**Background**

We run FPV flying schools and film crews. We build our own five-inch quadcopters and pay for every repair. We need an unpowered frame kit for a five-inch FPV quadcopter, 1,500 a year. It crashes often, into wet grass and hard ground, and usually breaks one corner.

**Goals**

- Carry a six-cell, 22.2 V battery of up to 250 g and an action camera of up to 160 g.
- Take 16 N of thrust from each motor.
- Let a pilot change a broken corner at the field in 30 minutes, without soldering. The frame's own screws use two hex key sizes at most.
- Hold the GPS module level while the craft flies 15 to 40 degrees nose down.
- Give access to the flight controller's USB and the battery plug without opening the frame.
- Keep grass and mud off the boards, but let air through.
- Survive a 100 N knock from ahead on the action camera, 35 mm above its bolt, and a 50 N pull on the battery plug.

**Constraints**

- Frame mass: 225 g at most.
- Case compartment, without propellers or cameras: 250 x 250 x 60 mm.
- Propellers up to 130 mm must clear each other and the frame.
- Motors: four M3 holes on a 16 mm circle. Our M3 x 10 screws may enter by 3.5 mm at most.
- Boards: M3 on 30.5 x 30.5 or 20 x 20 mm, stacked 18 mm high, with a speed controller of up to 42 x 45 mm at the bottom. Video transmitter: M2 on 20 x 20 mm, with two SMA aerials.
- Flight camera: 19 to 20 mm wide, M2 side screws, adjustable tilt. Action camera: two 3 mm fingers, M5 bolt. GPS module: 18 x 18 x 6 mm.
- Battery: XT60 plug and 20 mm straps; 30 A steady, about 130 A for a few seconds.
- Parts cost: 110 euros a kit, with tooling spread over three years. Structural parts for one corner: 5 euros.

## Design

## What thrust and crashes put on the frame

Four motors give 4 × 16 = 64 N. With 33 g motors and 60 g of boards, the loaded craft weighs about 0.81 kg, so all it carries feels 64/0.81 = 79 m/s². I round up to nine times weight: the battery presses with 22 N and the action camera with 14 N.

The camera knock is worse. It acts 78.8 mm above the ground, on a nose held at 6 mm and at 35 mm. If the lower feet only hinge, the top fixing takes 100 × 72.8/29 = 251 N.

## Choices weighed

| Question | Taken | Rejected | Why it loses |
|---|---|---|---|
| Rotor layout | Wide X, 177 x 139 mm, 225 mm diagonal | Square X, same diagonal | Motors 79.5 mm out leave 79.5 − 65 = 14.5 mm beside the centre line; the nose needs 16 mm |
| Rotor layout | as above | Square X, 177 mm | Arms 12.6 mm longer bend 1.7 times as much |
| Arms | Four separate | One X-shaped plate | One broken arm scraps the plate, and the boards must come off |
| Flat parts | Phenolic laminate | Carbon fibre sheet | About eight times stiffer, but much dearer; strength doesn't need it |
| Body sides | Moulded panels | Bare posts | Grass reaches the boards |
| Soft parts | Moulded | Printed | 6,000 arm guards a year take too many printer hours |

The cost aim decides the laminate. It also insulates and lets radio through, which suits the aerials and the GPS.

## An arm that comes out alone

Each arm root lies between a 3 mm bottom plate and a 3 mm middle plate. Two M3 screws from below hold it, in nuts pressed into the middle plate. The inner screw is 30 mm long and also carries the board stack.

The arm is 6 mm thick and about 10 mm wide where it works hardest, 58 mm from the motor. The stress there is 16 × 58/(10.3 × 6²/6) = 15 MPa, against about 100 MPa for the laminate.

Stiffness is the price. With 7 GPa, the tip rises 16 × 65³/(3 × 7,000 × 180) = 1.2 mm. An 8 mm arm would be stiffer, but the M3 x 10 motor screws pass a 1.5 mm guard seat as well. They would enter the motor by 0.5 mm; with 6 mm they enter by 2.5 mm.

Left and right arms are the same plate turned over, so one spare fits every corner.

## Boards between closed sides

The bay is 20 mm high and, in its lower 10 mm, 43 mm wide over 46 mm of length. That gives a 42 mm speed controller 0.5 mm a side. The 1.5 mm panels have vents and stand on the middle plate by a tenon. The rear strap passes a 21 x 2.5 mm gap in each.

Behind the rear arms the panels reach down to the bottom plate and meet the tail. If they ended level with the middle plate's top, grass would find gaps 15 − 6 = 9 mm high. Their vents there are 3.2 × cos 22° = 3 mm wide. The bottom plate breathes through slots 2 mm wide; plain windows in their place, up to 11 x 22 mm, would let grass in from below.

The 2.5 mm top plate spans 68 mm between its front and middle screws. Under the battery it sees (22 × 68/4)/(30.6 × 2.5²/6) = 12 MPa. Rubber pads, 2.05 mm high over their studs, lift the battery clear of the 1.65 mm screw heads.

## A nose that takes the knock

Two 5 mm aluminium cheeks stand 22 mm apart. They take M3 threads in their edges, where laminate would split. Silicone inserts narrow the gap to 20 mm for the flight camera, and their slots and friction set its tilt.

The action camera's soft mount sits on a spacer between the cheeks and is keyed into both, to resist turning in a knock. The 251 N reaches the top plate through two screws: 126/(3 × 2.5) = 17 MPa of bearing pressure.

The USB-C socket faces up through the foot of this mount. A small board under it and a four-wire lead serve the flight controller.

## A tail for plug, aerials and GPS

Two polycarbonate shells meet on the centre line. They hold the XT60 plug, two SMA sockets and the GPS tray. Cross screws tighten on metal spacers, so the plastic is only nipped.

A 50 N pull on the plug would leave the bottom plate alone little margin. The plug leans back by 22 degrees, so it pulls with 46 N up and 19 N rearward. At the first video holes, 45 mm ahead and 32 mm lower, that gives (46 × 45 − 19 × 32)/(13.6 × 3²/6) = 72 MPa, against about 100 MPa. Rear standoffs therefore tie bottom and top plates into a box.

The tray tilts from 12 to 45 degrees, so it lies level when the craft pitches forward. The shells squeeze its knuckle by 0.2 mm a side, which I estimate at 0.1 N m of friction. A 20 g tray with module needs 0.02 × 88 × 0.011 = 0.02 N m.

## Pieces and processes at 1,500 kits

| Pieces | Material | Process | What it asks of the shape |
|---|---|---|---|
| 4 arms, 3 plates | Phenolic laminate | Routed | Flat; openings with inside corners of 0.8 mm radius or more |
| 2 cheeks | Aluminium 7075-T6 | Milled | Pockets from the two faces, threads from the edges |
| 4 standoffs, cross spacer, 2 tail spacers | Aluminium 6061-T6 | Turned | Round bar, M3 at both ends |
| 2 panels, 2 tail shells | PC | Injection moulded | Thin walls, draft |
| 4 guards, bumper, camera mount, GPS tray | TPU | Injection moulded | Draft; slides for the mount and the tray |
| 2 camera inserts | Silicone | Compression moulded | Simple step |
| 2 battery pads | Rubber CR | Compression moulded | Studs on one face |
| USB board | FR4 | Etched | 1 mm thick |

Plug, sockets, leads, nuts and screws are bought.

## Building it and changing a corner

The nuts, the middle standoffs and any screws for the 20 mm board pattern go into the middle plate first. Then the arms are clamped, and the rear standoffs, tail, panels and nose follow. The top plate closes the body and clamps the sleeves of panels and tail. The guards go on last.

To change an arm, the pilot takes off the battery and the action camera, removes six top-plate screws to reach the stack nut, then two arm screws and four motor screws. The arm slides out sideways. The motor stays on its wires.

## Against the brief

- **Thrust:** met for strength, 15 MPa of about 100. Stiffness is the main weak spot. With a 33 g motor the arm rings near √(13,300/0.033)/(2π) = 100 Hz, which the rotor crosses at about 6,000 rpm. Flight tests must show whether the controller copes; carbon in the same outline is the remedy.
- **Battery and action camera:** the battery's load is met, 12 MPa of about 100 in the top plate; the soft camera mount is to be tested.
- **Corner change in 30 minutes:** to be tested; twelve screws and a nut. No soldering: met.
- **Hex keys:** met, 2 and 1.3 mm.
- **GPS tilt:** the range is met, 12 to 45 degrees; the friction that holds it is to be tested.
- **USB and battery access:** met for the battery, and for USB with the action camera off. The socket lies 13 mm behind the camera's bolt, so room for a plug with the camera on is to be tested.
- **Grass and mud:** to be tested at the sides, with vents 3 mm wide behind the rear arms, and through the bottom plate's 2 mm slots. Open from above: beside the top plate the front strap's gaps are 20.6 − 15.9 = 4.7 mm wide, and a 1.5 mm strap doesn't fill them. Each needs a soft lip, which isn't in the model yet. Missed at the tail, which is open below, so that grass can pass forward to the video transmitter. Missed at the nose too: the mouth between the cheeks is 35 − 6 = 29 mm high, and a flight camera about 19 mm high leaves some 10 mm of it open. Fine mesh, which the model still lacks, must close both before release; how it lets the battery, aerial and camera leads through and clears the swinging GPS tray and the tilting camera has to be worked out. Whether enough air still gets through is to be tested.
- **Camera knock and plug pull:** to be tested. If the mount's four soft keys alone stop it turning on its spacer, each takes 100 × 46.1/(4 × 6.15) = 187 N, or 187/(5.4 × 2.3) = 15 MPa. How far they yield has to be worked out first; larger keys or a harder TPU would help.
- **Mass:** about 207 g by estimate; to be weighed.
- **Case:** met, 223 x 220 x 51 mm.
- **Propellers:** met; 139 − 130 = 9 mm between discs and about 4 mm to the panels.
- **Motor screws:** the 16 mm circle is met. The entry is 2.5 mm, about 3 mm once the soft seat is squeezed, but the 3.5 mm limit isn't shown to hold. A screw may be 0.29 mm over length, which leaves 0.2 mm for a thin arm, and laminate sheet varies by more. The arm needs a least thickness on its drawing.
- **Boards and video transmitter:** met, with the nuts counted in the 18 mm of stack. A 44 mm speed controller won't fit, and the top boards must be smaller than 42 x 45 mm, since the sides lean in. Behind the rear arms the panels stand 2 × 14.7 = 29 mm apart at the floor, so a wider video transmitter won't fit there.
- **Cameras, GPS module, aerials, straps:** seats match the given sizes; the flight camera's tilt range is to be tested.
- **Current:** 30 A is met, at the plug's full steady rating. The 130 A burst is missed on paper: the plug is rated for a 60 A peak, and 39 A/mm² warms the leads by about 8 K a second. The brief names the XT60, so it stays, but before any kit is sold, plug and leads must carry 130 A for those seconds on the bench without overheating. If they can't, or the plug's maker won't rate it for that burst, the buyer has to settle another type with us, and the tail needs a new seat for it.
- **Cost:** not costed, neither the kit's 110 euros nor a corner's 5 euros; both sums are due before moulds are ordered. Phenolic laminate, one arm for all corners and moulded soft parts serve it. The many moulds work against it.

design.py (build123d, millimetres) builds the pieces and their assembly, and ends with product, the parts list, where each made piece names the folder of its shop programs. Its other words: bodies: what moves as one, the first standing still; joins: how the copies of a body hold; joints: a tree, each at 0 in the pose drawn; holds_by: the pair that keeps a setting, or hand, or load; stops: copies that meet at the end of a range; cables: drawn only; order: each copy with the way it comes from, and how far; show: about six seconds of the product at work; carries: the load of its use; yearly: how many are made in a year; spec: the ratings, loads, sizes and flows of such a product. Part 1 of 2:

FILE: design.py
"""Five-inch wide-X FPV quadcopter frame kit. The nose points to -y, so the craft's left is +x."""

import functools
import math

from build123d import *


# ---- Screws and fits
M3, M3_CORE, M3_CLEAR = 3, 2.5, 3.2
M3_HEAD_ROOM = 6.2
M2, M2_PILOT, M2_CLEAR = 2, 1.6, 2.2
DRAFT, LEAST_DRAFT = 1, 0.6
SHUT_OFF = 3  # lean of an edge along which a mould's halves shut on each other
EDGE = 0.4  # chamfer on routed edges
PRESS = 0.02  # interference on each side
NIP = 0.04  # by which screws draw a hard moulding tight
M3_BUTTON, M2_BUTTON = (5.7, 1.65, 2), (3.6, 1.2, 1.3)  # ISO 7380 heads: diameter, height, key
M3_SUNK = (6.72, 1.86, 2)  # ISO 10642 head: diameter, height, key
TAIL_SCREW_L, SHORT_SCREW_L, CAGE_SCREW_L, CLAMP_SCREW_L, STACK_SCREW_L, SMALL_SCREW_L = 6, 8, 10, 12, 30, 6

# ---- The stack, from the floor up
BOTTOM_T, ARM_T, MIDDLE_T, TOP_T = 3, 6, 3, 2.5
BAY_H = 20
BOTTOM_Z = 3
ARM_Z = BOTTOM_Z + BOTTOM_T
MIDDLE_Z = ARM_Z + ARM_T
BAY_Z = MIDDLE_Z + MIDDLE_T
TOP_Z = BAY_Z + BAY_H
DECK_Z = TOP_Z + TOP_T

# ---- Places in plan, on the left side
MOTOR = (88.5, 69.5)
ARM_ANGLE = 35.5
CLAMP_SCREW = (29.5, 27)
STACK = 30.5  # flight stack pattern, 30.5 x 30.5
SMALL_STACK = 20  # 20 x 20 board pattern, for ISO 10642 M3 screws that stand up from the middle plate's underside
STACK_SCREW = (STACK / 2, STACK / 2)
POST_X = 13.5
FRONT_SCREW = (POST_X, -40.5)
MIDDLE_POST = (17, 27.5)
REAR_POST = (POST_X, 77)
CAGE_FOOT = (POST_X, -68.3)  # a sunk screw centres the cheek and clamps it straight to the bottom plate
BUMPER_SCREW = (POST_X, -74.3)  # the cheek's second screw, which also carries the chin bumper
VIDEO_BAY_Y = 56
POST_D, POST_THREAD, POST_EDGE = 5, 7.5, 0.3
POST_KNURL = (5, 15)  # from, to: a grip on the middle standoffs, drawn plain
POST_SEAT = 5.3  # bore of the moulded sleeves

# ---- Arm: u runs outward from the motor axis, v across; a third number is the corner's radius
MOTOR_CIRCLE, MOTOR_RELIEF = 16, 6.5  # "16 x 16" motor face: four M3 on a 16 mm circle
ROOT_GAP = 0.1
ROOT_BEND = (31, 17.3, 60)
ARM_ROOT = [(21, 33.3, 40), (12, 31.5, 2), (9, 23, 4), (ROOT_GAP, 16, 2), (ROOT_GAP, 6, 1), (6, ROOT_GAP, 1), (20.6, ROOT_GAP, 1), ROOT_BEND]  # in plan
ARM_NECK = [(-60, -5.2, 60), (-13.3, -4.4, 6), (-5.6, -9.2, 2.5), (-1.8, -7.2, 2), (1.8, -7.2, 2)]
ARM_TIP = [(7, -10.2, 2), (23, -3, 1.5), (24, -0.8, 1.5), (20.2, 3.6, 2), (11.6, 4, 2), (8.6, 8.7, 2), (5.2, 9.4, 2)]
ARM_BACK = [(1.8, 7.2, 2), (-1.8, 7.2, 2), (-5.6, 9.2, 2.5), (-13.3, 4.4, 6), (-61.5, 4.9, 40)]
ARM_WINDOW = [(6.8, -0.8), (10.4, -5.2), (18.8, -1.3), (18.4, 0.9), (8.8, 2.1)]
WINDOW_R = 1.1

# ---- Arm guard
GUARD_RIM_H, GUARD_WAIST_Z, GUARD_BEVEL = 5.6, 3.6, 0.6
GUARD_OUTLINE = [(-3, -8), (2, -9), (6.2, -11.7), (8.4, -11.7), (24.9, -4.4), (26.5, -0.6), (21.6, 5.5), (12.8, 5.8), (10, 10.3), (4.8, 11.3), (2, 9), (-3, 8), (-4.4, 0)]
GUARD_SOLE = [(-2.9, -7.9), (2.1, -8.8), (6.2, -10), (8.4, -10), (19, -5.6), (20.5, -1), (19, 4.4), (12.1, 5.2), (9.2, 8.8), (5, 9.8), (2.1, 8.8), (-2.9, 7.9), (-4.3, 0)]
GUARD_TAB = [(-2, 7.6), (-5.8, 8.7), (-8.2, 7.4), (-8.8, 4.6), (-7, 2.4), (-3.2, 1.6)]  # under each of the two inner motor screws
GUARD_WELL_D, GUARD_SKIN_T, GUARD_SLIT = 5.6, 1, (2.4, 0.7)  # a skin with three slits keeps dirt from the motor's shaft
GUARD_RIM_START = 2.9
GUARD_SEAT_T = 1.5  # under all four heads alike: the buyer's M3 x 10 screws enter the motor by 2.5, and by 3 with the seat squeezed
GUARD_CORE = [(9.6, -1.2), (11, -3.2), (15.4, -1)]
GUARD_PLAY, GUARD_GRIP = 0.05, 0.2  # round the tip, and on each side of the peg

# ---- Plates, as left halves from nose to tail
LOBE = [(21.4, 1.5, 2), ROOT_BEND, (38.6, 25.4, 1.5), (32.7, 37, 2), (21, 33.3, 8)]
MIDDLE_END = [(9, 33.3, 3), (6, 30, 3)]
MIDDLE_WINDOW, MIDDLE_SLOT = 11, (14, 5, 21.5)
BOTTOM_NOSE = [(8.6, -76.5, 2), (11, -78.8, 2), (15.5, -78.8, 2), (18.2, -75.8, 2), (18.2, -67.2, 2), (15.6, -63.5, 3), (15.6, -35, 3)]
BOTTOM_TAIL = [(14.5, 36, 3), (14.5, 59, 20), (17.5, 73, 4), (17.5, 80, 2), (15, 82.5, 2), (10, 82.5, 2), (7, 78, 2)]
BOTTOM_VENTS = [(-62, 14, 4), (-46.5, 14, 2), (0, 11, 3), (VIDEO_BAY_Y, 11, 6)]  # rows of slots that run across: y of the row's middle, a slot's length, count
BOTTOM_VENT_W, BOTTOM_VENT_PITCH = 2, 4  # narrow enough to keep grass out
PLATE_WINDOW_R = 3
NUT_D, NUT_H, NUT_SHANK, NUT_SHANK_H = 5.5, 1.5, 4.2, 1.4  # the shank's knurl is 4.4 over its crests and is drawn plain
NUT_SEAT = NUT_D + 0.1
CSK_D = 6.9  # for ISO 10642 M3
NOTCH_W, NOTCH_Y = 18.6, -34.3
TOP_OUTLINE = [(NOTCH_W / 2, NOTCH_Y, 2.5), (NOTCH_W / 2, -44.2, 0.8), (16.6, -44.2, 1), (17.2, -36, 6), (21.5, -29.5, 2), (21.5, -19.5, 2), (15.9, -10.8, 2), (15.9, 12.3, 2), (20.4, 19, 2),
               (20.5, 29.5, 3), (17, 36, 4), (16.2, 40, 6), (15.6, 70.3, 4), (17.6, 74.5, 3), (17.4, 81, 1.5), (16.2, 82.8, 1), (11.2, 82.8, 1), (8.6, 80.3, 2)]
TOP_STEPS = [[(18.6, -40), (17.2, -34.5, 3), (19.9, -22.3, 2), (15.3, -14, 4), (15.3, 18.3, 3), (22, 25)],  # walls of the rebates along the edge, before and behind the middle screw
             [(22, 28.5), (16, 33.5, 1.6), (15.8, 38, 1.6), (14, 40.5, 1.6), (13.2, 70.5, 1.6), (19, 77.5)]]
TOP_STEP_DEPTH, TOP_STEP_OUT = 1, 25
TOP_VENT = [(8.5, 19), (13, 22.6), (13, 25.8), (8.5, 22.2)]
TOP_VENT_PITCH, TOP_VENT_R = 5.3, 0.8
TOP_SLOT = [(0, 53.6, 1.1), (2.5, 56.5, 1.1), (1.3, 70.4, 1.1), (-1.3, 70.4, 1.1), (-2.5, 56.5, 1.1)]
TOP_GROOVE = (-15.3, 18.5, 2.2, 0.4)  # from, to, width, depth

# ---- Battery pad
PAD = [(12.5, -25.2), (13.7, -23.5), (13.7, -8), (11.9, -4.5), (11.9, 12.5), (7.2, 19.8), (7.2, 30), (10.4, 51), (9.4, 58.5), (9.4, 73.5), (8.5, 74.5),
       (3.4, 70), (3.4, 65), (4.2, 54), (2.6, 44), (2.5, 26.5), (1.7, 23), (4.4, 14.8), (4.4, -15)]
PAD_T, PAD_STUD, PAD_STUD_H, PAD_PITCH = 1.7, 1.1, 0.35, 2.2

# ---- Camera cage, in side view (y, z)
CHEEK_X, CHEEK_T = 11, 5
SPACER_L = 2 * CHEEK_X
CHEEK_BEVEL = 1.1
CHEEK_TAP_DEPTH = 7  # through the lug and the foot
CHEEK_FRONT = [(-77, ARM_Z), (-86.8, 18.3), (-77.5, 34), (-50, 37.3), (-44.4, 37.3)]
CHEEK_REAR = [(-44.4, TOP_Z), (-36.8, TOP_Z), (-36.8, 29), (-43.8, 29, 2.1), (-57.5, 13.3), (-61.5, 12.7, 2.1), (-65.3, 8.2, 2.1), (-65.3, ARM_Z)]
CHEEK_WINDOW = [(-76, 12.5), (-65, 12.5), (-53.5, 26), (-57, 29.6), (-62, 30.2), (-74, 27.2), (-80.8, 17.5)]
CHEEK_WINDOW_R = 1.6
CHEEK_RELIEF = [(-78, 11.3), (-64, 11.3), (-52.2, 25.6), (-56.6, 30.6), (-62, 31.5), (-80, 29.5), (-84, 32), (-92, 18), (-84, 9)]
CHEEK_RELIEF_DEPTH = 1.5
CHEEK_GROOVES = [(-58.3, 33.5, 83), (-65.3, 32.5, 83), (-80.3, 23.6, 160), (-82.8, 19.2, 160)]  # y, z, direction
CHEEK_GROOVE_W, CHEEK_GROOVE_L, CHEEK_GROOVE_DEPTH = 2, 10, 0.6
CAGE_SPACER = (-52.6, 32.7)
MOUNT_KEYS = [(-46.5, 32, 3.6), (-58.8, 33.6, 2.6)]  # y, z, height: one behind the spacer and one before it, each filling its pocket
KEY_L, KEY_R, KEY_H, KEY_POCKET_DEPTH = 5.4, 1.1, 2.3, 2.5
CAMERA_W = 20  # micro FPV camera, 19 to 20 wide, M2 side screws
INSERT_FLANGE = [(-76.6, 11.5), (-64.3, 11.5), (-52.7, 25.7), (-56.8, 30.3), (-62, 31.2), (-75, 28.4), (-82.3, 17.5)]
INSERT_RECESS, INSERT_CORNER, INSERT_EDGE = 0.8, 2.5, 0.8
INSERT_GRIP = 0.2  # on each side, in the cheek's window
CAMERA_HOLE = (-73.4, 19.4)
CAMERA_SLOTS = [(-70.4, 24.5, -35), (-63.4, 26, -28)]
CAMERA_SLOT_L, CAMERA_SCREW_D = 5, 1.8

# ---- Chin bumper
BUMPER_FOOT = [(10.3, -80.8), (16.3, -80.8), (20.2, -76.4), (20.2, -70.4), (16.6, -65), (10, -65), (6, -68.5), (6, -76.2)]
BUMPER_RIM_H, BUMPER_SEAT_Z, BUMPER_BEVEL = 2.6, 1.8, 1.2
BUMPER_NEST = [(8.4, -76.9), *(c[:2] for c in BOTTOM_NOSE[1:4]), (BOTTOM_NOSE[3][0], -69.5), (22, -69.5), (22, -60), (0, -60), (0, -76.9)]  # room for the bottom plate's toe
BUMPER_BAR_Y, BUMPER_BAR_W, BUMPER_TAPER = -71.5, 6, 0.2

# ---- Action camera mount: GoPro-type fingers, 3 mm with 3.2 mm gaps, M5 bolt
LUG_AXIS = (-52, 43.8)
LUG_PROFILE = [(-64.5, 36), (-42, 36), (-42, DECK_Z), (-47.8, 50.6, 1.5), (-56.2, 50, 1.5)]
LUG_W, LUG_MIDDLE, LUG_GAP, LUG_BORE, FINGER_R = 18.2, 3, 3.2, 5.2, 7.6
ACTION_CAMERA_RISE = 35  # from the bolt to the camera's centre
LUG_RECESSES = [(11, 0.8), (9, 2)]
M5_NUT_AF, M5_NUT_DEPTH = 8.2, 2.5
MOUNT_Z, MOUNT_PLAY = 29.5, 0.25
MOUNT_BELLY_Z, MOUNT_NOSE_Z = 28, 35.2  # the belly leaves 2.2 under the spacer
MOUNT_SQUEEZE = 0.2  # by each cheek
MOUNT_REAR = NOTCH_Y - MOUNT_PLAY
MOUNT_BASE = [(-57.5, MOUNT_BELLY_Z), (-48.5, MOUNT_BELLY_Z), (-45.5, MOUNT_Z), (MOUNT_REAR - 0.1, MOUNT_Z), (MOUNT_REAR, TOP_Z), (-44.4, TOP_Z), (-45, 36.4), (-64.5, 36), (-64.5, MOUNT_NOSE_Z)]
MOUNT_TONGUE = [(LUG_W / 2, -46), (LUG_W / 2, MOUNT_REAR, 2.4)]
MOUNT_PILOT_DEPTH = 6
FINGER_FLOOR, FINGER_BACK = LUG_AXIS[1] - FINGER_R, LUG_AXIS[0] + FINGER_R
FINGER_GAP = [(-66, FINGER_FLOOR), (FINGER_BACK + 0.6, FINGER_FLOOR), (FINGER_BACK + 2.5, DECK_Z), (FINGER_BACK + 2.5, 52), (-66, 52)]
USB_Y = -38.8
USB_W, USB_T, USB_H, USB_R, USB_WALL = 8.94, 3.26, 8, 1.4, 0.3  # USB-C receptacle shell
USB_DEPTH, USB_TONGUE, USB_ROOM = 6.2, (6.7, 0.7, 6.8), 0.4
USB_FEET, USB_FOOT_H = [(0, 1, 4.3), (2.2, 1, 4.3), (3.75, 0.8, 3.8)], 1  # x, width, span of the GT-USB-7051's pegs, legs and corner tabs
USB_RELIEF = (9.8, 6.2, 1.5)  # under the mount, over those feet and their solder joints
USB_DISH = (1, 0.6)  # round the socket's mouth: width, depth
BOARD_W, BOARD_FRONT, BOARD_REAR, BOARD_T, BOARD_R = 21, -4, 15.5, 1, 1  # from the socket's centre
BOARD_SCREW_X = 7.8
LEAD_SOCKET_Y = 12
ESD_ARRAY_Y = 6.3  # between the two sockets, just behind the mount's foot
JST_SOCKET, JST_MOUTH, JST_GRIP = (6, 4.3, 2.9), (5, 3, 1.9), (6, 2.5, 2.8)  # JST SH, four poles at 1 mm

# ---- Side panel: rows of y, x at the top edge, shoulder (x, z), belly (x, z), x at the keel
PANEL_WALL = 1.5
BAY_W, BAY_END_Y = 43, 23  # clear width and half length of the bay: it takes a four-in-one speed controller of 42 x 45
BAY_X = BAY_W / 2 + PANEL_WALL
PANEL_ROWS = [(-70, 17.6, (17.7, 31), (18, 13), 16.4), (-47, 17.7, (18.4, 31), (19.1, 15.5), 16.4), (-36, 18.8, (19.9, 28), (20.3, 17), 16.8),
              (-28, 22.2, (BAY_X, 26), (BAY_X, 18), BAY_X), (-18, 22.3, (BAY_X, 28), (BAY_X, 18), BAY_X), (-8, 22.2, (23.2, 29), (23.6, 18), 23.5),
              (5, 22, (22.8, 31), (23.2, 22), BAY_X), (BAY_END_Y, 21.5, (21.9, 31), (BAY_X, 25), BAY_X), (34, 21.2, (21.4, 29), (21.1, 22), 19.5),
              (44, 20.4, (20.7, 30), (19.4, 21), 16), (56, 19.2, (20.2, 31), (19.2, 22), 16), (68, 18.6, (19.6, 31), (18.5, 22.5), 16), (86, 17.8, (18.3, 31), (17.8, 23), 16)]
PANEL_KEEL_Z = 5
TAIL_Y, TAIL_STEP_Z = 83, 23
TENON = (-27.5, -21.5, 12.4)  # from, to, tip
TENON_PLAY = 0.3
STRAP_FRONT, STRAP_W, STRAP_H, STRAP_FLARE = 36.8, 21, 2.5, 0.5  # the rear gap, for a 20 x 1.5 battery strap
STRAP_REAR = STRAP_FRONT + STRAP_W
PANEL_OUTLINE = [(-46.5, TOP_Z), (-44.5, 31.5), (-65, 8), (-64, ARM_Z + 0.05), (-36.5, ARM_Z + 0.05), (-35, BAY_Z), (TENON[0], BAY_Z), (TENON[0], TENON[2]), (TENON[1], TENON[2]), (TENON[1], BAY_Z),
                 (-18, BAY_Z), (-16.5, 17), (-10.5, 17), (-9, BAY_Z), (10, BAY_Z), (12, 17), (20, 17), (22, BAY_Z), (35, BAY_Z), (35.5, ARM_Z + 0.05), (67.5, ARM_Z + 0.05),
                 (67.5, TAIL_STEP_Z + 0.1), (TAIL_Y - 0.1, TAIL_STEP_Z + 0.1), (TAIL_Y - 0.1, TOP_Z),
                 (STRAP_REAR + STRAP_FLARE, TOP_Z), (STRAP_REAR, TOP_Z - STRAP_H), (STRAP_FRONT, TOP_Z - STRAP_H), (STRAP_FRONT - STRAP_FLARE, TOP_Z)]
PANEL_GILL_FIELD = [(-56, 16.3), (-36, 17.3), (-18.5, 19), (-24.8, 25.6), (-44, 26.6)]
PANEL_GILLS = (-55, 16.3, 40, 3.8, 5.4, 6)  # first foot y, z, slope, width along y, pitch, count
PANEL_GILL_BORDER, PANEL_GILL_DEPTH = 0.8, 0.3  # the gills lie in a sunk field
PANEL_VENT = [(40, 22.8), (43.2, 23), (46, 29.8), (42.8, 29.6)]
PANEL_VENT_PITCH, PANEL_VENTS, PANEL_VENT_DROP = 5, 5, 13.8  # a second row lies lower, beside the video transmitter
PANEL_FLUTES = [[(66.8, 26.8), (80.5, 27.6), (80.5, 30), (67.8, 29.6)], [(64, 31.8), (70, 32.2), (74.5, 33.8), (68, 33.6)]]
PANEL_FLUTE_DEPTH = 0.45
PANEL_LEDGES = [[(23, -34), (16.4, -33), (15.4, -12), (16, -10.8), (23, -19)], [(23, 21.5), (15.8, 12.3), (15, 13.5), (15, 33), (17, STRAP_FRONT - 1.1), (23, STRAP_FRONT - 0.7)],
                [(23, STRAP_REAR + 0.7), (16.2, STRAP_REAR + 1), (16.2, 73), (23, 74)]]
PANEL_LEDGE_T = 1.5
SLEEVE_R, SLEEVE_LAND = 3.9, 2.2  # a sleeve's ends are flat from this far outboard of its standoff

# ---- Tail shell, in side view
TAIL_X, TAIL_WALL = 17.4, 1.8
TAIL_KNEE_Y, TAIL_TAPER = 85, 7
TAIL_TUCK_Z, TAIL_TUCK, TAIL_TUCK_TAPER = 14, 11, 3.5
PLUG_AT, PLUG_TILT = (91.4, 36.7), 22
PLUG_DECK_T, PLUG_DECK_X = 3.2, 14.6
PLUG_DECK_RUN = 5.5  # the deck's underside, before and behind the plug's centre
PLUG_PLAY = 0.15  # round the plug's flange, at its corners
AERIAL_AT, AERIAL_TILT, AERIAL_SPLAY = (103.5, 28.4), 31, 10
AERIAL_X, AERIAL_WALL, AERIAL_HOLE, WHIP_HOLE = 7.4, 2, 6.5, 4.5
HOOD_RUN = 6.9  # from the aerial sockets to the hood's rear edge
GPS_HINGE = (110.8, 11.6)
TAIL_TIE = (88.6, 6.3)
TAIL_SEAT_X, TAIL_BOSS_X = 13.2, 10.9
TAIL_SPACER_D, TAIL_SPACER_EDGE, TAIL_SPACER_PLAY = 4.5, 0.15, 0.1
TAIL_SPACER_L = 2 * (TAIL_SEAT_X - NIP)  # it runs through both shells, so that the screws' heads stop on metal
TAIL_SPACER_RELIEF = 1  # in each end, for the thread's run-out under an ISO 7380 head
CRUSH_RIBS, CRUSH_RIB_R, CRUSH_RIB_GRIP, CRUSH_RIB_LEAD = 3, 0.7, 0.045, 3  # in each tail sleeve
TAIL_CLAMP_Z = TAIL_STEP_Z + 0.1 + NIP  # the top plate presses the panel's sleeve down on the tail's, and that on the bottom plate
AERIAL_BEVEL_X, AERIAL_BEVEL = 5.3, 40  # from the socket's axis, and its slope
TAIL_FALL = (REAR_POST[0] + SLEEVE_LAND) * math.tan(math.radians(DRAFT))  # what the draft takes off an edge between the seam and the sleeve's land
TAIL_SKIRT = [(107.2, 17.8), (112.5, 16.4), (115, 13.6), (116, 9.5), (114.4, 7), (95, 7), (91.8, 1.6), (85.4, 1.6), (TAIL_Y, ARM_Z - TAIL_FALL), (68, ARM_Z - TAIL_FALL),
              (68, TAIL_CLAMP_Z + TAIL_FALL), (TAIL_Y - 0.1, TAIL_CLAMP_Z + TAIL_FALL), (TAIL_Y - 0.1, 38.4)]
TAIL_BROW = [(80.6, TOP_Z), (84, TOP_Z), (84, 38.9), (83.2, 38.6), (80.6, 36.6)]
TAIL_LABEL = [(70.5, 16.6), (82.5, 16.2), (82.5, 21.4), (70.5, 21.4)]
TAIL_SCOOPS = [[(87.5, 15), (102.5, 18.6), (103, 20), (96.5, 24), (91.5, 25)], [(87, 26.5), (88.8, 26), (91.8, 30.5), (90, 31)], [(97, 13.2), (104, 13.4), (105, 15.4), (99, 15.2)]]
TAIL_SCOOP_DEPTH, TAIL_LABEL_DEPTH, TAIL_SCOOP_SLOPE, TAIL_BROW_X = 0.5, 0.25, 30, 8.2
PLUG_DECK_BEVEL = 52
HINGE_BOSS_R, TIE_BOSS_R = 3.7, 4.1
STOP_RIB_RUN, STOP_RIB_T, STOP_RIB_X = (-7.2, -11), 2.6, 8.5  # from and to, along the GPS tray from its hinge; thickness; tip
STOP_RIB_LEAN = 0.1  # what the draft takes off a rib's face

# ---- XT60 panel plug and SMA bulkhead socket
XT_FLANGE = [(8.6, -6.2), (10.4, -4.2), (13.5, -4.2), (13.5, 4.2), (10.4, 4.2), (8.6, 6.2)]
XT_FLANGE_T, XT_SCREW_X, XT_PITCH = 1.5, 10.3, 7.2
XT_BODY = [(-8, -4.1), (5.4, -4.1), (8, -1.6), (8, 1.6), (5.4, 4.1), (-8, 4.1)]
XT_RIB_W, XT_RIB_DEPTH = 4.4, 6
XT_ABOVE, XT_WALL, XT_PIN_D = 2.7, 0.6, 3.5
XT_BELOW, XT_DEPTH, XT_CUP, XT_CUP_D = 8, 7.5, 4, 4.4
LEAD_D, SHRINK_WALL, SHRINK_NECK = 4.5, 0.4, 2  # 12 AWG silicone wire and its heat-shrink sleeve
SMA_D, SMA_PITCH, SMA_AF, SMA_OUT, SMA_IN = 6.35, 0.706, 8, 8.5, 9  # 1/4-36 UNS
SMA_NOSE_D, SMA_BORE, SMA_BORE_DEPTH = 5.4, 4.6, 5
SMA_HEX_T, SMA_FERRULE_D = 2, 3.4
SMA_KEY_T, SMA_KEY_H, SMA_KEY_PLAY = 2.8, 1.6, 0.3
SMA_WASHER_D, SMA_WASHER_T, SMA_NUT_T = 10.2, 0.6, 1.8

# ---- GPS tray: y along the tray from its hinge, z up from it
GPS_TILT = 35
GPS_RANGE = (-23, 10)  # upward as far as the hood
GPS_MODULE, GPS_MODULE_T, GPS_PLAY = 18, 6, 0.15  # an 18 x 18 x 6 module; the play is at the pocket's front, which widens to the rear
TRAY_W = 22.2  # each of the tail's ears squeezes the soft knuckle by 0.2, which keeps the tilt
TRAY_FRONT, TRAY_REAR, TRAY_UNDER, TRAY_TOP = -4, 18, 2.7, 13.4
TRAY_FLOOR, TRAY_WALL, TRAY_LIP_LEG, TRAY_LIP_BEVEL = 2.2, 1.8, 6.4, 0.7
TRAY_SHOULDER = (2.6, 1.2)  # the bevel along each upper edge
KNUCKLE_R, HEEL_Y = 4, -11  # the heel swings between two ribs in each shell, far enough out that a hand can't force it past them
TRAY_PROFILE = [(TRAY_REAR, TRAY_TOP), (TRAY_FRONT, TRAY_TOP), (TRAY_FRONT, 0, 1), (HEEL_Y, 0, 0.4), (HEEL_Y, -KNUCKLE_R, 0.4),
                (KNUCKLE_R, -KNUCKLE_R, KNUCKLE_R - 0.1), (KNUCKLE_R, TRAY_UNDER), (TRAY_REAR, TRAY_UNDER)]
TRAY_CATCH_W, TRAY_CATCH_H, TRAY_LEAD_IN = 6, 0.85, 0.4  # the module slides in through the rear wall, over a ramp of 28 degrees on the floor
TRAY_LEAD_WAY = (8, 4, 3)  # for the module's lead
TRAY_PAD_T, TRAY_PAD_SLOPE, TRAY_WING_T, TRAY_WING_RISE, TRAY_DENT_DEPTH = 1.3, 25, 3.4, 0.6, 0.4
TRAY_PADS = [[(-2, 6.8), (4.5, 6.8), (6, 8.2), (6, 10.4), (-2, 10.4)], [(5, TRAY_UNDER), (TRAY_REAR - 1, TRAY_UNDER), (TRAY_REAR - 1, 10.4), (9, 10.4), (7.6, 9), (7.6, 6)]]
TRAY_WING = [(11, 6), (13.2, 8.4), (13.2, 12.5), (10.4, TRAY_REAR), (2, TRAY_REAR), (2, 16.2), (9.2, 8)]
TRAY_DENTS = [[(8.8, -2.6), (8.8, 1), (5.2, -2.6)], [(11.8, 9.6), (11.8, 12.4), (9.2, 15.4), (7.4, 14.4)]]
TRAY_FLUTE, TRAY_FLUTE_DEPTH = [(9, 2), (11.5, 2), (11.5, 8.5), (9, 8.5)], 1
TRAY_SIDE_WINDOW = [(13, 5.4), (16, 8), (16, 9), (13, 9)]

LOW = (Align.CENTER, Align.CENTER, Align.MIN)
HIGH = (Align.CENTER, Align.CENTER, Align.MAX)


# ======== Sketch helpers
def outline(corners, plane=Plane.XY, r=0):
    """A face through corners (u, v) or (u, v, radius)."""
    radii = [c[2] if len(c) > 2 else r for c in corners]
    with BuildSketch(plane) as sketch:
        with BuildLine():
            if any(radii):
                FilletPolyline([c[:2] for c in corners], radius=radii, close=True)
            else:
                Polyline([c[:2] for c in corners], close=True)
        make_face()
    return sketch.sketch


def flipped(corners):
    return [(-c[0], *c[1:]) for c in reversed(corners)]


def fore(corners):
    return [(c[0], -c[1], *c[2:]) for c in reversed(corners)]


def whole(half):
    return [*half, *flipped(half)]


def pair(place):
    return [place, (-place[0], *place[1:])]


def four(place):
    return [(sx * place[0], sy * place[1]) for sy in (-1, 1) for sx in (1, -1)]


def inset(corners, by):
    """The corners with each edge moved inward: by one size, or by one for each edge."""
    points = [Vector(*c[:2]) for c in corners]
    edges = list(zip(points, points[1:] + points[:1]))
    turn = math.copysign(1, sum(a.cross(b).Z for a, b in edges))
    normals = [Vector(0, 0, turn).cross(b - a).normalized() for a, b in edges]
    by = by if isinstance(by, list) else [by] * len(points)
    moved = []
    for k, p in enumerate(points):
        m, n, a, b = normals[k - 1], normals[k], by[k - 1], by[k]
        det = m.cross(n).Z
        moved.append((p.X + (a * n.Y - b * m.Y) / det, p.Y + (b * m.X - a * n.X) / det))
    return moved


def drafted(corners, plane, depth, draft=DRAFT):
    """A prism that narrows away from its plane; a corner's third number is the draft of the edge that starts there."""
    by = [abs(depth) * math.tan(math.radians(c[2] if len(c) > 2 else draft)) for c in corners]
    with BuildPart() as prism:
        loft([outline([c[:2] for c in corners], plane), outline(inset(corners, by), plane.offset(depth))], ruled=True)
    return prism.part


def side(x):
    return Plane.YZ.offset(x)


def level(z):
    return Plane.XY.offset(z)


def along(at, tilt, run, rise=0):
    """A point (y, z) on a line that falls toward the tail by tilt."""
    c, s = math.cos(math.radians(tilt)), math.sin(math.radians(tilt))
    return (at[0] + run * c + rise * s, at[1] - run * s + rise * c)


def other_hand(part, plane=Plane.YZ):
    with BuildPart() as twin:
        add(part)
        mirror(about=plane, mode=Mode.REPLACE)
    return twin.part


def break_edges(part, z):
    """The outer edges of a plate's face at height z."""
    return part.faces().filter_by(Plane.XY).filter_by_position(Axis.Z, z - 0.01, z + 0.01).sort_by(SortBy.AREA)[-1].outer_wire().edges()


def on_arm(place):
    """A place in plan, seen from the rear left arm."""
    p = Vector(place[0] - MOTOR[0], place[1] - MOTOR[1]).rotate(Axis.Z, -ARM_ANGLE)
    return (p.X, p.Y, *place[2:])


ARM_OUTLINE = [*map(on_arm, ARM_ROOT), *ARM_NECK, *ARM_TIP, *ARM_BACK]
MOTOR_HOLES = four((MOTOR_CIRCLE / 2 * math.sqrt(0.5),) * 2)
SMALL_STACK_HOLES = four((SMALL_STACK / 2, SMALL_STACK / 2))
SUNK_HOLES = [*pair(MIDDLE_POST), *SMALL_STACK_HOLES]  # countersunk under the middle plate; a key reaches each through the bottom plate and the arm
ARM_HOLES = [*map(on_arm, (STACK_SCREW, CLAMP_SCREW, MIDDLE_POST, max(SMALL_STACK_HOLES))), *MOTOR_HOLES]
MIDDLE_OUTLINE = whole([*fore([*LOBE, *MIDDLE_END]), *LOBE, *MIDDLE_END])
BOTTOM_OUTLINE = whole([*BOTTOM_NOSE, *fore(LOBE), *LOBE, *BOTTOM_TAIL])
ARM_SCREWS = [*four(CLAMP_SCREW), *four(STACK_SCREW)]
TOP_SCREWS = [*pair(FRONT_SCREW), *pair(MIDDLE_POST), *pair(REAR_POST)]
DRIVER_HOLES = pair((BOARD_SCREW_X, USB_Y))  # a key reaches the USB board's screws through them
BOTTOM_HOLES = [*ARM_SCREWS, *SUNK_HOLES, *pair(BUMPER_SCREW), *pair(REAR_POST), *DRIVER_HOLES]
VIDEO_HOLES = [(x, y + VIDEO_BAY_Y) for x, y in SMALL_STACK_HOLES]


def make_arm():
    with BuildPart() as arm:
        extrude(outline(ARM_OUTLINE), ARM_T)
        chamfer(break_edges(arm, 0) + break_edges(arm, ARM_T), EDGE)
        with BuildSketch():
            add(outline(ARM_WINDOW, r=WINDOW_R))
            Circle(MOTOR_RELIEF / 2)
            with Locations(ARM_HOLES):
                Circle(M3_CLEAR / 2)
        extrude(amount=ARM_T, mode=Mode.SUBTRACT)
    return arm.part


def bottom_vents():
    with BuildSketch() as vents:
        for y, length, count in BOTTOM_VENTS:
            with Locations([(0, y + (k - (count - 1) / 2) * BOTTOM_VENT_PITCH) for k in range(count)]):
                SlotOverall(length, BOTTOM_VENT_W)
    return vents.sketch


def make_bottom_plate():
    with BuildPart() as plate:
        extrude(outline(BOTTOM_OUTLINE), BOTTOM_T)
        chamfer(break_edges(plate, 0) + break_edges(plate, BOTTOM_T), EDGE)
        with BuildSketch():
            add(bottom_vents())
            with Locations(BOTTOM_HOLES):
                Circle(M3_CLEAR / 2)
            with Locations(VIDEO_HOLES):
                Circle(M2_CLEAR / 2)
        extrude(amount=BOTTOM_T, mode=Mode.SUBTRACT)
        with Locations(Rot(0, 180, 0)), Locations(pair(CAGE_FOOT)):
            CounterSinkHole(M3_CLEAR / 2, CSK_D / 2, counter_sink_angle=90)
    return plate.part


def middle_windows():
    length, width, y = MIDDLE_SLOT
    with BuildSketch() as windows:
        RectangleRounded(MIDDLE_WINDOW, MIDDLE_WINDOW, PLATE_WINDOW_R)
        with Locations((0, y), (0, -y)):
            SlotOverall(length, width)
    return windows.sketch


def tenon_slots():
    x = PANEL_ROWS[3][4] - PANEL_WALL / 2
    with BuildSketch() as slots:
        with Locations(pair((x, (TENON[0] + TENON[1]) / 2))):
            SlotCenterToCenter(TENON[1] - TENON[0], PANEL_WALL + TENON_PLAY, rotation=90)
    return slots.sketch


def make_middle_plate():
    with BuildPart() as plate:
        extrude(outline(MIDDLE_OUTLINE), MIDDLE_T)
        chamfer(break_edges(plate, 0) + break_edges(plate, MIDDLE_T), EDGE)
        with BuildSketch():
            add(middle_windows())
            add(tenon_slots())
        extrude(amount=MIDDLE_T, mode=Mode.SUBTRACT)
        with Locations(level(MIDDLE_T)), Locations(ARM_SCREWS):
            CounterBoreHole(NUT_SHANK / 2, NUT_SEAT / 2, NUT_H)
        with Locations(Rot(0, 180, 0)), Locations(SUNK_HOLES):
            CounterSinkHole(M3_CLEAR / 2, CSK_D / 2, counter_sink_angle=90)
    return plate.part


def top_vents():
    with BuildSketch() as vents:
        for corners in (TOP_VENT, flipped(TOP_VENT)):
            with Locations([(0, k * TOP_VENT_PITCH) for k in range(3)]):
                add(outline(corners, r=TOP_VENT_R))
        add(outline(TOP_SLOT))
    return vents.sketch


def top_groove():
    start, end, width, _ = TOP_GROOVE
    with BuildSketch() as groove:
        with Locations((0, (start + end) / 2)):
            SlotOverall(end - start, width, rotation=90)
    return groove.sketch


def top_step(wall):
    return [(TOP_STEP_OUT, wall[0][1]), *wall, (TOP_STEP_OUT, wall[-1][1])]


def make_top_plate():
    with BuildPart() as plate:
        extrude(outline(whole(TOP_OUTLINE)), TOP_T)
        chamfer(break_edges(plate, 0) + break_edges(plate, TOP_T), EDGE)
        for wall in TOP_STEPS:
            for corners in (top_step(wall), flipped(top_step(wall))):
                extrude(outline(corners, level(TOP_T)), TOP_STEP_DEPTH, dir=(0, 0, -1), mode=Mode.SUBTRACT)
        with BuildSketch(level(TOP_T)):
            add(top_groove())
        extrude(amount=-TOP_GROOVE[3], mode=Mode.SUBTRACT)
        with BuildSketch():
            add(top_vents())
            with Locations(TOP_SCREWS):
                Circle(M3_CLEAR / 2)
        extrude(amount=TOP_T, mode=Mode.SUBTRACT)
    return plate.part


# ======== Turned parts
def post(length, d=POST_D, edge=POST_EDGE, relief=0):
    with BuildPart() as rod:
        Cylinder(d / 2, length, align=LOW)
        chamfer(rod.edges().filter_by(GeomType.CIRCLE), edge)
        Cylinder(M3_CORE / 2, length, align=LOW, mode=Mode.SUBTRACT)
        with Locations((0, 0, 0), (0, 0, length - POST_THREAD)):
            Cylinder(M3 / 2, POST_THREAD, align=LOW, mode=Mode.SUBTRACT)
        if relief:
            with Locations((0, 0, 0), (0, 0, length - relief)):
                Cylinder(M3_CLEAR / 2, relief, align=LOW, mode=Mode.SUBTRACT)
    return rod.part


def make_middle_standoff():
    return post(BAY_H)


def make_rear_standoff():
    return post(TOP_Z - ARM_Z)


def make_cross_spacer():
    return post(SPACER_L)


def make_tail_spacer():
    return post(TAIL_SPACER_L, TAIL_SPACER_D, TAIL_SPACER_EDGE, TAIL_SPACER_RELIEF)


# ======== Camera cage
CHEEK_OUTLINE = [*CHEEK_FRONT, *CHEEK_REAR]
CHEEK_FACE_X = CHEEK_X + CHEEK_T


def mount_keys():
    with BuildSketch() as keys:
        for y, z, height in MOUNT_KEYS:
            with Locations((y, z)):
                RectangleRounded(KEY_L, height, KEY_R)
    return keys.sketch


@functools.cache
def make_left_cheek():
    with BuildPart() as cheek:
        extrude(outline(CHEEK_OUTLINE, side(CHEEK_X)), CHEEK_T)
        # the bevel round the nose and along the top
        face = cheek.faces().sort_by(Axis.X)[-1]
        runs = [Vector(CHEEK_FACE_X, (a[0] + b[0]) / 2, (a[1] + b[1]) / 2) for a, b in zip(CHEEK_FRONT, CHEEK_FRONT[1:])]
        chamfer([face.edges().sort_by_distance(run)[0] for run in runs], CHEEK_BEVEL)
        extrude(outline(CHEEK_WINDOW, side(CHEEK_X), CHEEK_WINDOW_R), CHEEK_T, mode=Mode.SUBTRACT)
        with BuildSketch(side(CHEEK_X)):
            add(outline(CHEEK_RELIEF, r=CHEEK_WINDOW_R))
        extrude(amount=CHEEK_RELIEF_DEPTH, mode=Mode.SUBTRACT)
        with BuildSketch(side(CHEEK_X)):
            add(mount_keys())
        extrude(amount=KEY_POCKET_DEPTH, mode=Mode.SUBTRACT)
        with BuildSketch(side(CHEEK_FACE_X)):
            for y, z, direction in CHEEK_GROOVES:
                with Locations((y, z)):
                    SlotCenterToCenter(CHEEK_GROOVE_L, CHEEK_GROOVE_W, rotation=direction)
        extrude(amount=-CHEEK_GROOVE_DEPTH, mode=Mode.SUBTRACT)
        with Locations(side(CHEEK_FACE_X)), Locations(CAGE_SPACER):
            Hole(M3_CLEAR / 2)
        with Locations((*FRONT_SCREW, TOP_Z)):
            Cylinder(M3 / 2, CHEEK_TAP_DEPTH, align=HIGH, mode=Mode.SUBTRACT)
        with Locations((*CAGE_FOOT, ARM_Z), (*BUMPER_SCREW, ARM_Z)):
            Cylinder(M3 / 2, CHEEK_TAP_DEPTH, align=LOW, mode=Mode.SUBTRACT)
    return cheek.part


def make_right_cheek():
    return other_hand(make_left_cheek())


INSERT_STEP_X = CHEEK_X + CHEEK_RELIEF_DEPTH


@functools.cache
def make_left_insert():
    with BuildPart() as insert:
        extrude(outline(INSERT_FLANGE, side(INSERT_STEP_X), INSERT_CORNER), CAMERA_W / 2 - INSERT_STEP_X)
        fillet(insert.faces().sort_by(Axis.X)[0].edges(), INSERT_EDGE)
        extrude(outline(inset(CHEEK_WINDOW, -INSERT_GRIP), side(INSERT_STEP_X), CHEEK_WINDOW_R), CHEEK_FACE_X - INSERT_RECESS - INSERT_STEP_X)
        with BuildSketch(side(CAMERA_W / 2)):
            with Locations(CAMERA_HOLE):
                Circle(CAMERA_SCREW_D / 2)
            for y, z, direction in CAMERA_SLOTS:
                with Locations((y, z)):
                    SlotOverall(CAMERA_SLOT_L, CAMERA_SCREW_D, rotation=direction)
        extrude(amount=CHEEK_T + 1, mode=Mode.SUBTRACT)
    return insert.part


def make_right_insert():
    return other_hand(make_left_insert())


def make_chin_bumper():
    with BuildPart() as bumper:
        loft([outline(inset(BUMPER_FOOT, by), level(z)) for z, by in ((0, BUMPER_BEVEL), (BUMPER_BEVEL, 0), (BOTTOM_Z + BUMPER_RIM_H, BUMPER_TAPER))], ruled=True)
        add(drafted(inset(BUMPER_NEST, -GUARD_PLAY), level(BOTTOM_Z), BOTTOM_T, -DRAFT), mode=Mode.SUBTRACT)
        with Locations(Plane((*BUMPER_SCREW, 0), z_dir=(0, 0, -1))):
            CounterBoreHole(M3_CLEAR / 2, M3_HEAD_ROOM / 2, BUMPER_SEAT_Z)
        mirror(about=Plane.YZ)
        with Locations((0, BUMPER_BAR_Y, BOTTOM_Z)):
            Box(2 * BUMPER_FOOT[-1][0] + 1, BUMPER_BAR_W, BOTTOM_Z - BUMPER_BEVEL, align=HIGH)
    return bumper.part


def finger_gaps():
    """The two gaps for the camera's fingers; they have their size at the bolt, and widen upward."""
    lean = math.tan(math.radians(LEAST_DRAFT))
    flank = [(LUG_GAP / 2 + (z - LUG_AXIS[1]) * lean, z) for z in (FINGER_FLOOR - 1, FINGER_GAP[-1][1] + 1)]
    with BuildPart() as gaps:
        with BuildSketch(Plane.XZ.offset(-LUG_AXIS[0])):
            with Locations(pair(((LUG_MIDDLE + LUG_GAP) / 2, 0))):
                add(outline(whole(flank)))
        extrude(amount=LUG_W, both=True)
        extrude(outline(FINGER_GAP, side(0)), LUG_W, both=True, mode=Mode.INTERSECT)
    return gaps.part


def mount_cross_holes():
    """The bores for the spacer and for the camera's bolt, with the recesses for its head and its nut."""
    with BuildPart() as holes:
        with Locations(side(0)):
            with Locations(CAGE_SPACER):
                Cylinder(POST_D / 2, SPACER_L + 2)
            with Locations(LUG_AXIS):
                Cylinder(LUG_BORE / 2, LUG_W)
        with Locations(side(LUG_W / 2)), Locations(LUG_AXIS):
            for d, depth in LUG_RECESSES:
                Cylinder(d / 2, depth, align=HIGH)
        with BuildSketch(side(-LUG_W / 2)):
            with Locations(LUG_AXIS):
                RegularPolygon(M5_NUT_AF / 2, 6, major_radius=False, rotation=30)
        extrude(amount=M5_NUT_DEPTH)
    return holes.part


def usb_slot(z, more):
    with BuildSketch(level(z)) as slot:
        with Locations((0, USB_Y)):
            SlotOverall(USB_W + USB_ROOM + 2 * more, USB_T + USB_ROOM + 2 * more)
    return slot.sketch


def usb_pocket():
    """The socket's room in the mount, with a relief over its feet."""
    width, length, depth = USB_RELIEF
    with BuildPart() as pocket:
        loft([usb_slot(MOUNT_Z, 0.1), usb_slot(DECK_Z - USB_DISH[1], 0)], ruled=True)
        with BuildSketch(level(MOUNT_Z)):
            with Locations((0, USB_Y)):
                RectangleRounded(width, length, 1)
        extrude(amount=depth)
    return pocket.part


def mount_pilots():
    return [Solid.make_cylinder(M2_PILOT / 2, MOUNT_PILOT_DEPTH, Plane(place)) for place in pair((BOARD_SCREW_X, USB_Y, MOUNT_Z))]


@functools.cache
def make_camera_mount():
    with BuildPart() as mount:
        extrude(outline(MOUNT_BASE, side(0)), CHEEK_X + MOUNT_SQUEEZE, both=True)
        # room for the inserts' flanges
        for way in (1, -1):
            extrude(outline(inset(INSERT_FLANGE, -MOUNT_PLAY), side(way * (CAMERA_W / 2 - MOUNT_PLAY))), way * CHEEK_T, dir=(1, 0, 0), mode=Mode.SUBTRACT)
        extrude(outline(LUG_PROFILE, side(0)), LUG_W / 2, both=True)
        # the tongue that fills the top plate's notch; the plate bears on the shoulders beside it
        extrude(outline(whole(MOUNT_TONGUE), level(TOP_Z)), TOP_T, dir=(0, 0, 1))
        # the keys that stop a knock from turning the mount on its spacer
        with BuildSketch(side(0)):
            add(mount_keys())
        extrude(amount=CHEEK_X + KEY_H, both=True)
        add([finger_gaps(), mount_cross_holes(), usb_pocket(), *mount_pilots()], mode=Mode.SUBTRACT)
        loft([usb_slot(DECK_Z - USB_DISH[1], 0), usb_slot(DECK_Z, USB_DISH[0])], ruled=True, mode=Mode.SUBTRACT)
    return mount.part


def make_usb_board():
    with BuildPart() as board:
        with BuildSketch():
            with Locations((0, (BOARD_FRONT + BOARD_REAR) / 2)):
                RectangleRounded(BOARD_W, BOARD_REAR - BOARD_FRONT, BOARD_R)
            with Locations(pair((BOARD_SCREW_X, 0))):
                Circle(M2_CLEAR / 2, mode=Mode.SUBTRACT)
        extrude(amount=BOARD_T)
    return board.part


# ======== Arm guards
def guard_nest():
    """The room for the arm's tip; it widens upward."""
    tip = [(-6, -12), (GUARD_RIM_START, -12), (GUARD_RIM_START, -7.85), *ARM_TIP, (GUARD_RIM_START, 7.95), (GUARD_RIM_START, 12), (-6, 12)]
    radii = [c[2] if len(c) > 2 else 0 for c in tip]
    with BuildPart() as nest:
        loft([outline([(*p, r) for p, r in zip(inset(tip, -by), radii)], level(z)) for z, by in ((ARM_Z, GUARD_PLAY), (MIDDLE_Z, GUARD_PLAY + 0.12))], ruled=True)
    return nest.part


def guard_core():
    return drafted(GUARD_CORE, level(ARM_Z + GUARD_RIM_H), -ARM_Z - GUARD_RIM_H, 0.7)


def guard_well():
    """The room under the motor's shaft, and the slits in its floor."""
    with BuildPart() as well:
        with Locations((0, 0, GUARD_SKIN_T)):
            Cone(GUARD_WELL_D / 2 - 0.1, GUARD_WELL_D / 2, ARM_Z - GUARD_SKIN_T, align=LOW)
        with BuildSketch():
            with PolarLocations(GUARD_SLIT[0] / 2, 3):
                Rectangle(*GUARD_SLIT)
        extrude(amount=GUARD_SKIN_T)
    return well.part


def guard_head_rooms():
    """Room for the heads of the four motor screws."""
    return [Solid.make_cone(M3_HEAD_ROOM / 2 + 0.05, M3_HEAD_ROOM / 2 - 0.1, ARM_Z - GUARD_SEAT_T, Plane((*place, 0))) for place in MOTOR_HOLES]


@functools.cache
def make_left_guard():
    top = ARM_Z + GUARD_RIM_H
    with BuildPart() as guard:
        loft([outline(GUARD_SOLE), outline(GUARD_OUTLINE, level(GUARD_WAIST_Z)), outline(inset(GUARD_OUTLINE, 0.15), level(top - GUARD_BEVEL)),
              outline(inset(GUARD_OUTLINE, GUARD_BEVEL), level(top))], ruled=True)
        add(guard_nest(), mode=Mode.SUBTRACT)
        for tab in (GUARD_TAB, fore(GUARD_TAB)):
            extrude(outline(tab, level(ARM_Z)), GUARD_SEAT_T, dir=(0, 0, -1))
        # the hollow peg that grips in the arm's window
        loft([outline(inset(ARM_WINDOW, by), level(z), WINDOW_R) for z, by in ((ARM_Z, -GUARD_GRIP), (top, 0.06 - GUARD_GRIP))], ruled=True)
        add([guard_core(), guard_well(), *guard_head_rooms()], mode=Mode.SUBTRACT)
        with Locations(MOTOR_HOLES):
            Cylinder(M3_CLEAR / 2, ARM_Z, align=LOW, mode=Mode.SUBTRACT)
    return guard.part


def make_right_guard():
    return other_hand(make_left_guard(), Plane.XZ)


# ======== Battery pads
@functools.cache
def make_left_pad():
    field = outline(inset(PAD, 0.15), level(PAD_T)).face()
    grid = [((i + k % 2 / 2) * PAD_PITCH, k * PAD_PITCH / 2) for i in range(8) for k in range(-24, 70)]
    with BuildSketch(level(PAD_T)) as diamond:
        Rectangle(PAD_STUD, PAD_STUD, rotation=45)
    studs = [stud for p in grid if field.is_inside((*p, PAD_T)) for stud in field.intersect(Pos(*p) * diamond.sketch.face()).faces()]
    with BuildPart() as pad:
        extrude(outline(PAD), PAD_T)
        extrude(studs, PAD_STUD_H, dir=(0, 0, 1), clean=False)
    return pad.part


def make_right_pad():
    return other_hand(make_left_pad())


# ======== Side panels
def panel_body(depth=0.0, reach=0):
    """All that lies inboard of the panel's outer face, less depth; reach carries it on past the panel's edges."""
    rows = [(PANEL_ROWS[0][0] - reach, *PANEL_ROWS[0][1:]), *PANEL_ROWS, (PANEL_ROWS[-1][0] + reach, *PANEL_ROWS[-1][1:])] if reach else PANEL_ROWS
    high, low = TOP_Z + 1 + reach, PANEL_KEEL_Z - 1 - reach
    sections = []
    for y, top, shoulder, belly, keel in rows:
        face = [(keel, low), (keel, PANEL_KEEL_Z), belly, shoulder, (top, TOP_Z - PANEL_LEDGE_T - 0.2), (top, high)]
        sections.append(Wire.make_polygon([(-reach - depth, y, high), (-reach - depth, y, low), *((x - depth, y, z) for x, z in face)]))
    return Solid.make_loft(sections, ruled=True)


def wedge(z0, z1, x=20):
    """The room between two heights, with draft from x toward the centre line."""
    corners = [(-60, z0), (100, z0), (100, z1), (-60, z1)]
    return drafted(corners, side(x), -12, LEAST_DRAFT).fuse(drafted(corners, side(x), 10, 0))


def sleeve(place, z0, z1):
    """A lug round a standoff that runs out into the wall beside it."""
    x, y = place
    with BuildPart() as lug:
        extrude(outline([(x + 8, y - SLEEVE_R - 0.2), (x + 8, y + SLEEVE_R + 0.2), (x - SLEEVE_R, y + SLEEVE_R - 0.1, 3.6), (x - SLEEVE_R, y - SLEEVE_R + 0.1, 3.6)], level(z0)), z1 - z0)
        add(wedge(z0, z1, x + SLEEVE_LAND), mode=Mode.INTERSECT)
    return lug.part

def sleeve_bore(place, z, way, length=50):
    """A sleeve's bore, which fits its standoff at z and widens from there, up or down."""
    return Solid.make_cone(POST_SEAT / 2, POST_SEAT / 2 + length * math.tan(math.radians(0.55)), length, Plane((*place, z), z_dir=(0, 0, way)))


PANEL_SLEEVES = [(MIDDLE_POST, BAY_Z, TOP_Z), (REAR_POST, TAIL_STEP_Z + 0.1, TOP_Z)]


def panel_vents():
    y, z, slope, width, pitch, count = PANEL_GILLS
    run = 12 / math.tan(math.radians(slope))
    with BuildSketch() as vents:
        with Locations([(k * pitch, 0) for k in range(count)]):
            add(outline([(y, z), (y + width, z), (y + width + run, z + 12), (y + run, z + 12)]))
        add(outline(PANEL_GILL_FIELD), mode=Mode.INTERSECT)
        with Locations([(k * PANEL_VENT_PITCH, z) for z in (0, -PANEL_VENT_DROP) for k in range(PANEL_VENTS)]):
            add(outline(PANEL_VENT, r=0.6))
    return vents.sketch


@functools.cache
def make_left_panel():
    with BuildPart() as flutes:
        for corners in PANEL_FLUTES:
            extrude(outline(corners, side(15)), 10)
        add(panel_body(PANEL_FLUTE_DEPTH), mode=Mode.SUBTRACT)
    with BuildPart() as field:
        extrude(outline(inset(PANEL_GILL_FIELD, -PANEL_GILL_BORDER), side(15)), 10, dir=(1, 0, 0))
        add(panel_body(PANEL_GILL_DEPTH), mode=Mode.SUBTRACT)
    with BuildPart() as fittings:
        for corners in PANEL_LEDGES:
            extrude(outline(corners, level(TOP_Z)), -PANEL_LEDGE_T)
        add(wedge(TOP_Z - PANEL_LEDGE_T, TOP_Z), mode=Mode.INTERSECT)
        for place, z0, z1 in PANEL_SLEEVES:
            add(sleeve(place, z0, z1))
        add(panel_body(PANEL_WALL * 0.7), mode=Mode.INTERSECT)
    with BuildPart() as panel:
        with BuildSketch(side(10)):
            add(outline(PANEL_OUTLINE))
            add(panel_vents(), mode=Mode.SUBTRACT)
        extrude(amount=20)
        add(panel_body(), mode=Mode.INTERSECT)
        add(panel_body(PANEL_WALL), mode=Mode.SUBTRACT)
        add([flutes.part, field.part], mode=Mode.SUBTRACT)
        add(fittings.part)
        add([sleeve_bore(place, z0, 1) for place, z0, _ in PANEL_SLEEVES], mode=Mode.SUBTRACT)
    return panel.part


def make_right_panel():
    return other_hand(make_left_panel())


# ======== Tail shells
PLUG_PLACE = Pos(0, *PLUG_AT) * Rot(-PLUG_TILT, 0, 0)
AERIAL_PLACE = Pos(0, *AERIAL_AT) * Rot(-AERIAL_TILT, 0, 0) * Rot(0, AERIAL_SPLAY, 0) * Pos(AERIAL_X, 0, 0)
RIGHT_AERIAL_PLACE = Pos(0, *AERIAL_AT) * Rot(-AERIAL_TILT, 0, 0) * Rot(0, -AERIAL_SPLAY, 0) * Pos(-AERIAL_X, 0, 0)
TAIL_OUTLINE = [along(PLUG_AT, PLUG_TILT, -7.4), along(PLUG_AT, PLUG_TILT, 7.2), (*along(AERIAL_AT, AERIAL_TILT, -6.3), AERIAL_SPLAY), along(AERIAL_AT, AERIAL_TILT, HOOD_RUN),
                along(AERIAL_AT, AERIAL_TILT, HOOD_RUN, -5.5), *TAIL_SKIRT]


def tail_flank(depth=0.0):
    """The plane of the tail's tapering flank, or one that lies depth inside it."""
    angle = math.radians(TAIL_TAPER)
    return Plane((TAIL_X - depth, TAIL_KNEE_Y, 0), x_dir=(-math.sin(angle), math.cos(angle), 0), z_dir=(math.cos(angle), math.sin(angle), 0))


def tail_tuck(depth=0.0):
    """The plane in which the tail's lower flank leans inward."""
    lean, taper = math.tan(math.radians(TAIL_TUCK)), math.tan(math.radians(TAIL_TUCK_TAPER))
    return Plane((TAIL_X - depth, TAIL_KNEE_Y, TAIL_TUCK_Z), x_dir=(-taper, 1, 0), z_dir=(1, taper, -lean))


def aerial_bevel(depth=0.0):
    """What the bevel beside the aerial socket takes off the shell, or off its room, which lies depth inside."""
    high, low = Vector(TAIL_OUTLINE[1]), Vector(TAIL_OUTLINE[2][:2])
    step = [tuple(low + (high - low) * k - Vector(depth, 0))[:2] for k in (2, -6)]
    with BuildPart() as corner:
        add(drafted([*step, *((GPS_HINGE[0] + 2, z) for _, z in reversed(step))], side(0), TAIL_X + 1, -DRAFT))
        split(bisect_by=Plane(AERIAL_PLACE * Pos(AERIAL_BEVEL_X, 0, 0) * Rot(0, AERIAL_BEVEL, 0)).offset(-depth), keep=Keep.TOP)
    return corner.part


def tail_room(reach=0):
    """The room inside a tail shell; it is open forward, downward and to the rear."""
    under = -AERIAL_WALL / math.cos(math.radians(AERIAL_SPLAY))
    flat, key = -SMA_AF / 2 - SMA_KEY_PLAY, under - SMA_KEY_H  # a rib beside the socket's hexagon keeps it from turning
    roof = along(PLUG_AT, PLUG_TILT, -PLUG_DECK_RUN, -PLUG_DECK_T)  # from here forward it falls toward the flank, under the brow
    corners = [(60 - reach, roof[1], SHUT_OFF), roof, along(PLUG_AT, PLUG_TILT, PLUG_DECK_RUN, -PLUG_DECK_T),
               (*along(AERIAL_AT, AERIAL_TILT, flat - SMA_KEY_T, key), AERIAL_SPLAY), along(AERIAL_AT, AERIAL_TILT, flat, key),
               (*along(AERIAL_AT, AERIAL_TILT, flat, under), AERIAL_SPLAY), (*along(AERIAL_AT, AERIAL_TILT, 22, under), SHUT_OFF), (125 + reach, -5 - reach), (60 - reach, -5 - reach)]
    with BuildPart() as room:
        add(drafted(corners, side(0), TAIL_X - TAIL_WALL))
        split(bisect_by=tail_flank(TAIL_WALL), keep=Keep.BOTTOM)
        split(bisect_by=tail_tuck(TAIL_WALL), keep=Keep.BOTTOM)
        add(aerial_bevel(PANEL_WALL), mode=Mode.SUBTRACT)
    return room.part


def plug_seat():
    """Half of the recess and the opening for the battery plug; both widen toward the seam."""
    widen = lambda corners: [(x, y + math.copysign(0.012 * (XT_FLANGE[2][0] - x), y)) for x, y in corners]
    leant = lambda corner, x: (x, corner[1] - (corner[0] - x) * math.tan(math.radians(SHUT_OFF)))
    (shoulder, neck, ear), (x, _), (_, y) = inset(whole(XT_FLANGE), -PLUG_PLAY)[:3], XT_BODY[2], XT_BODY[4]
    rim = [leant(shoulder, -1), shoulder, leant(ear, neck[0]), ear]
    floor = Plane(Pos(XT_FLANGE[2][0], 0, -XT_FLANGE_T) * Rot(0, -0.6, 0) * Pos(-XT_FLANGE[2][0], 0, 0))
    with BuildPart() as seat:
        extrude(outline([*rim, *fore(rim)], floor), XT_FLANGE_T + 1)
        extrude(outline(widen([(-1, -y - 0.1), (x + 0.15, -y - 0.1), (x + 0.15, y + 0.1), (-1, y + 0.1)])), -PLUG_DECK_T - 0.6)
    return PLUG_PLACE * seat.part


def whip_hole():
    """Half of the hole for the receiver's aerial; it opens toward the seam."""
    place = Pos(0, *AERIAL_AT) * Rot(-AERIAL_TILT, 0, 0) * Pos(-0.2, -0.3, -AERIAL_WALL - 1.5)
    return place * Solid.make_cylinder(WHIP_HOLE / 2, AERIAL_WALL + 3)


def tail_sleeve_bore():
    """The bore for the rear standoff, less the straight crush ribs that grip it; they run out toward the lower mouth."""
    top, foot = TAIL_CLAMP_Z + 0.2, ARM_Z + 1 + CRUSH_RIB_LEAD
    with BuildPart() as bore:
        add(sleeve_bore(REAR_POST, top, -1))
        with Locations((*REAR_POST, foot)), PolarLocations(POST_D / 2 - CRUSH_RIB_GRIP + CRUSH_RIB_R, CRUSH_RIBS):
            Cylinder(CRUSH_RIB_R, top - foot, align=LOW, mode=Mode.SUBTRACT)
            Cone(CRUSH_RIB_R / 4, CRUSH_RIB_R, CRUSH_RIB_LEAD, align=HIGH, mode=Mode.SUBTRACT)
    return bore.part


def tail_screw_seats():
    """The counterbores for the hinge's and the tie's screw heads."""
    return [Solid.make_cone(M3_HEAD_ROOM / 2 - 0.1, M3_HEAD_ROOM / 2, 5, Plane((TAIL_SEAT_X, *place), z_dir=(1, 0, 0))) for place in (GPS_HINGE, TAIL_TIE)]
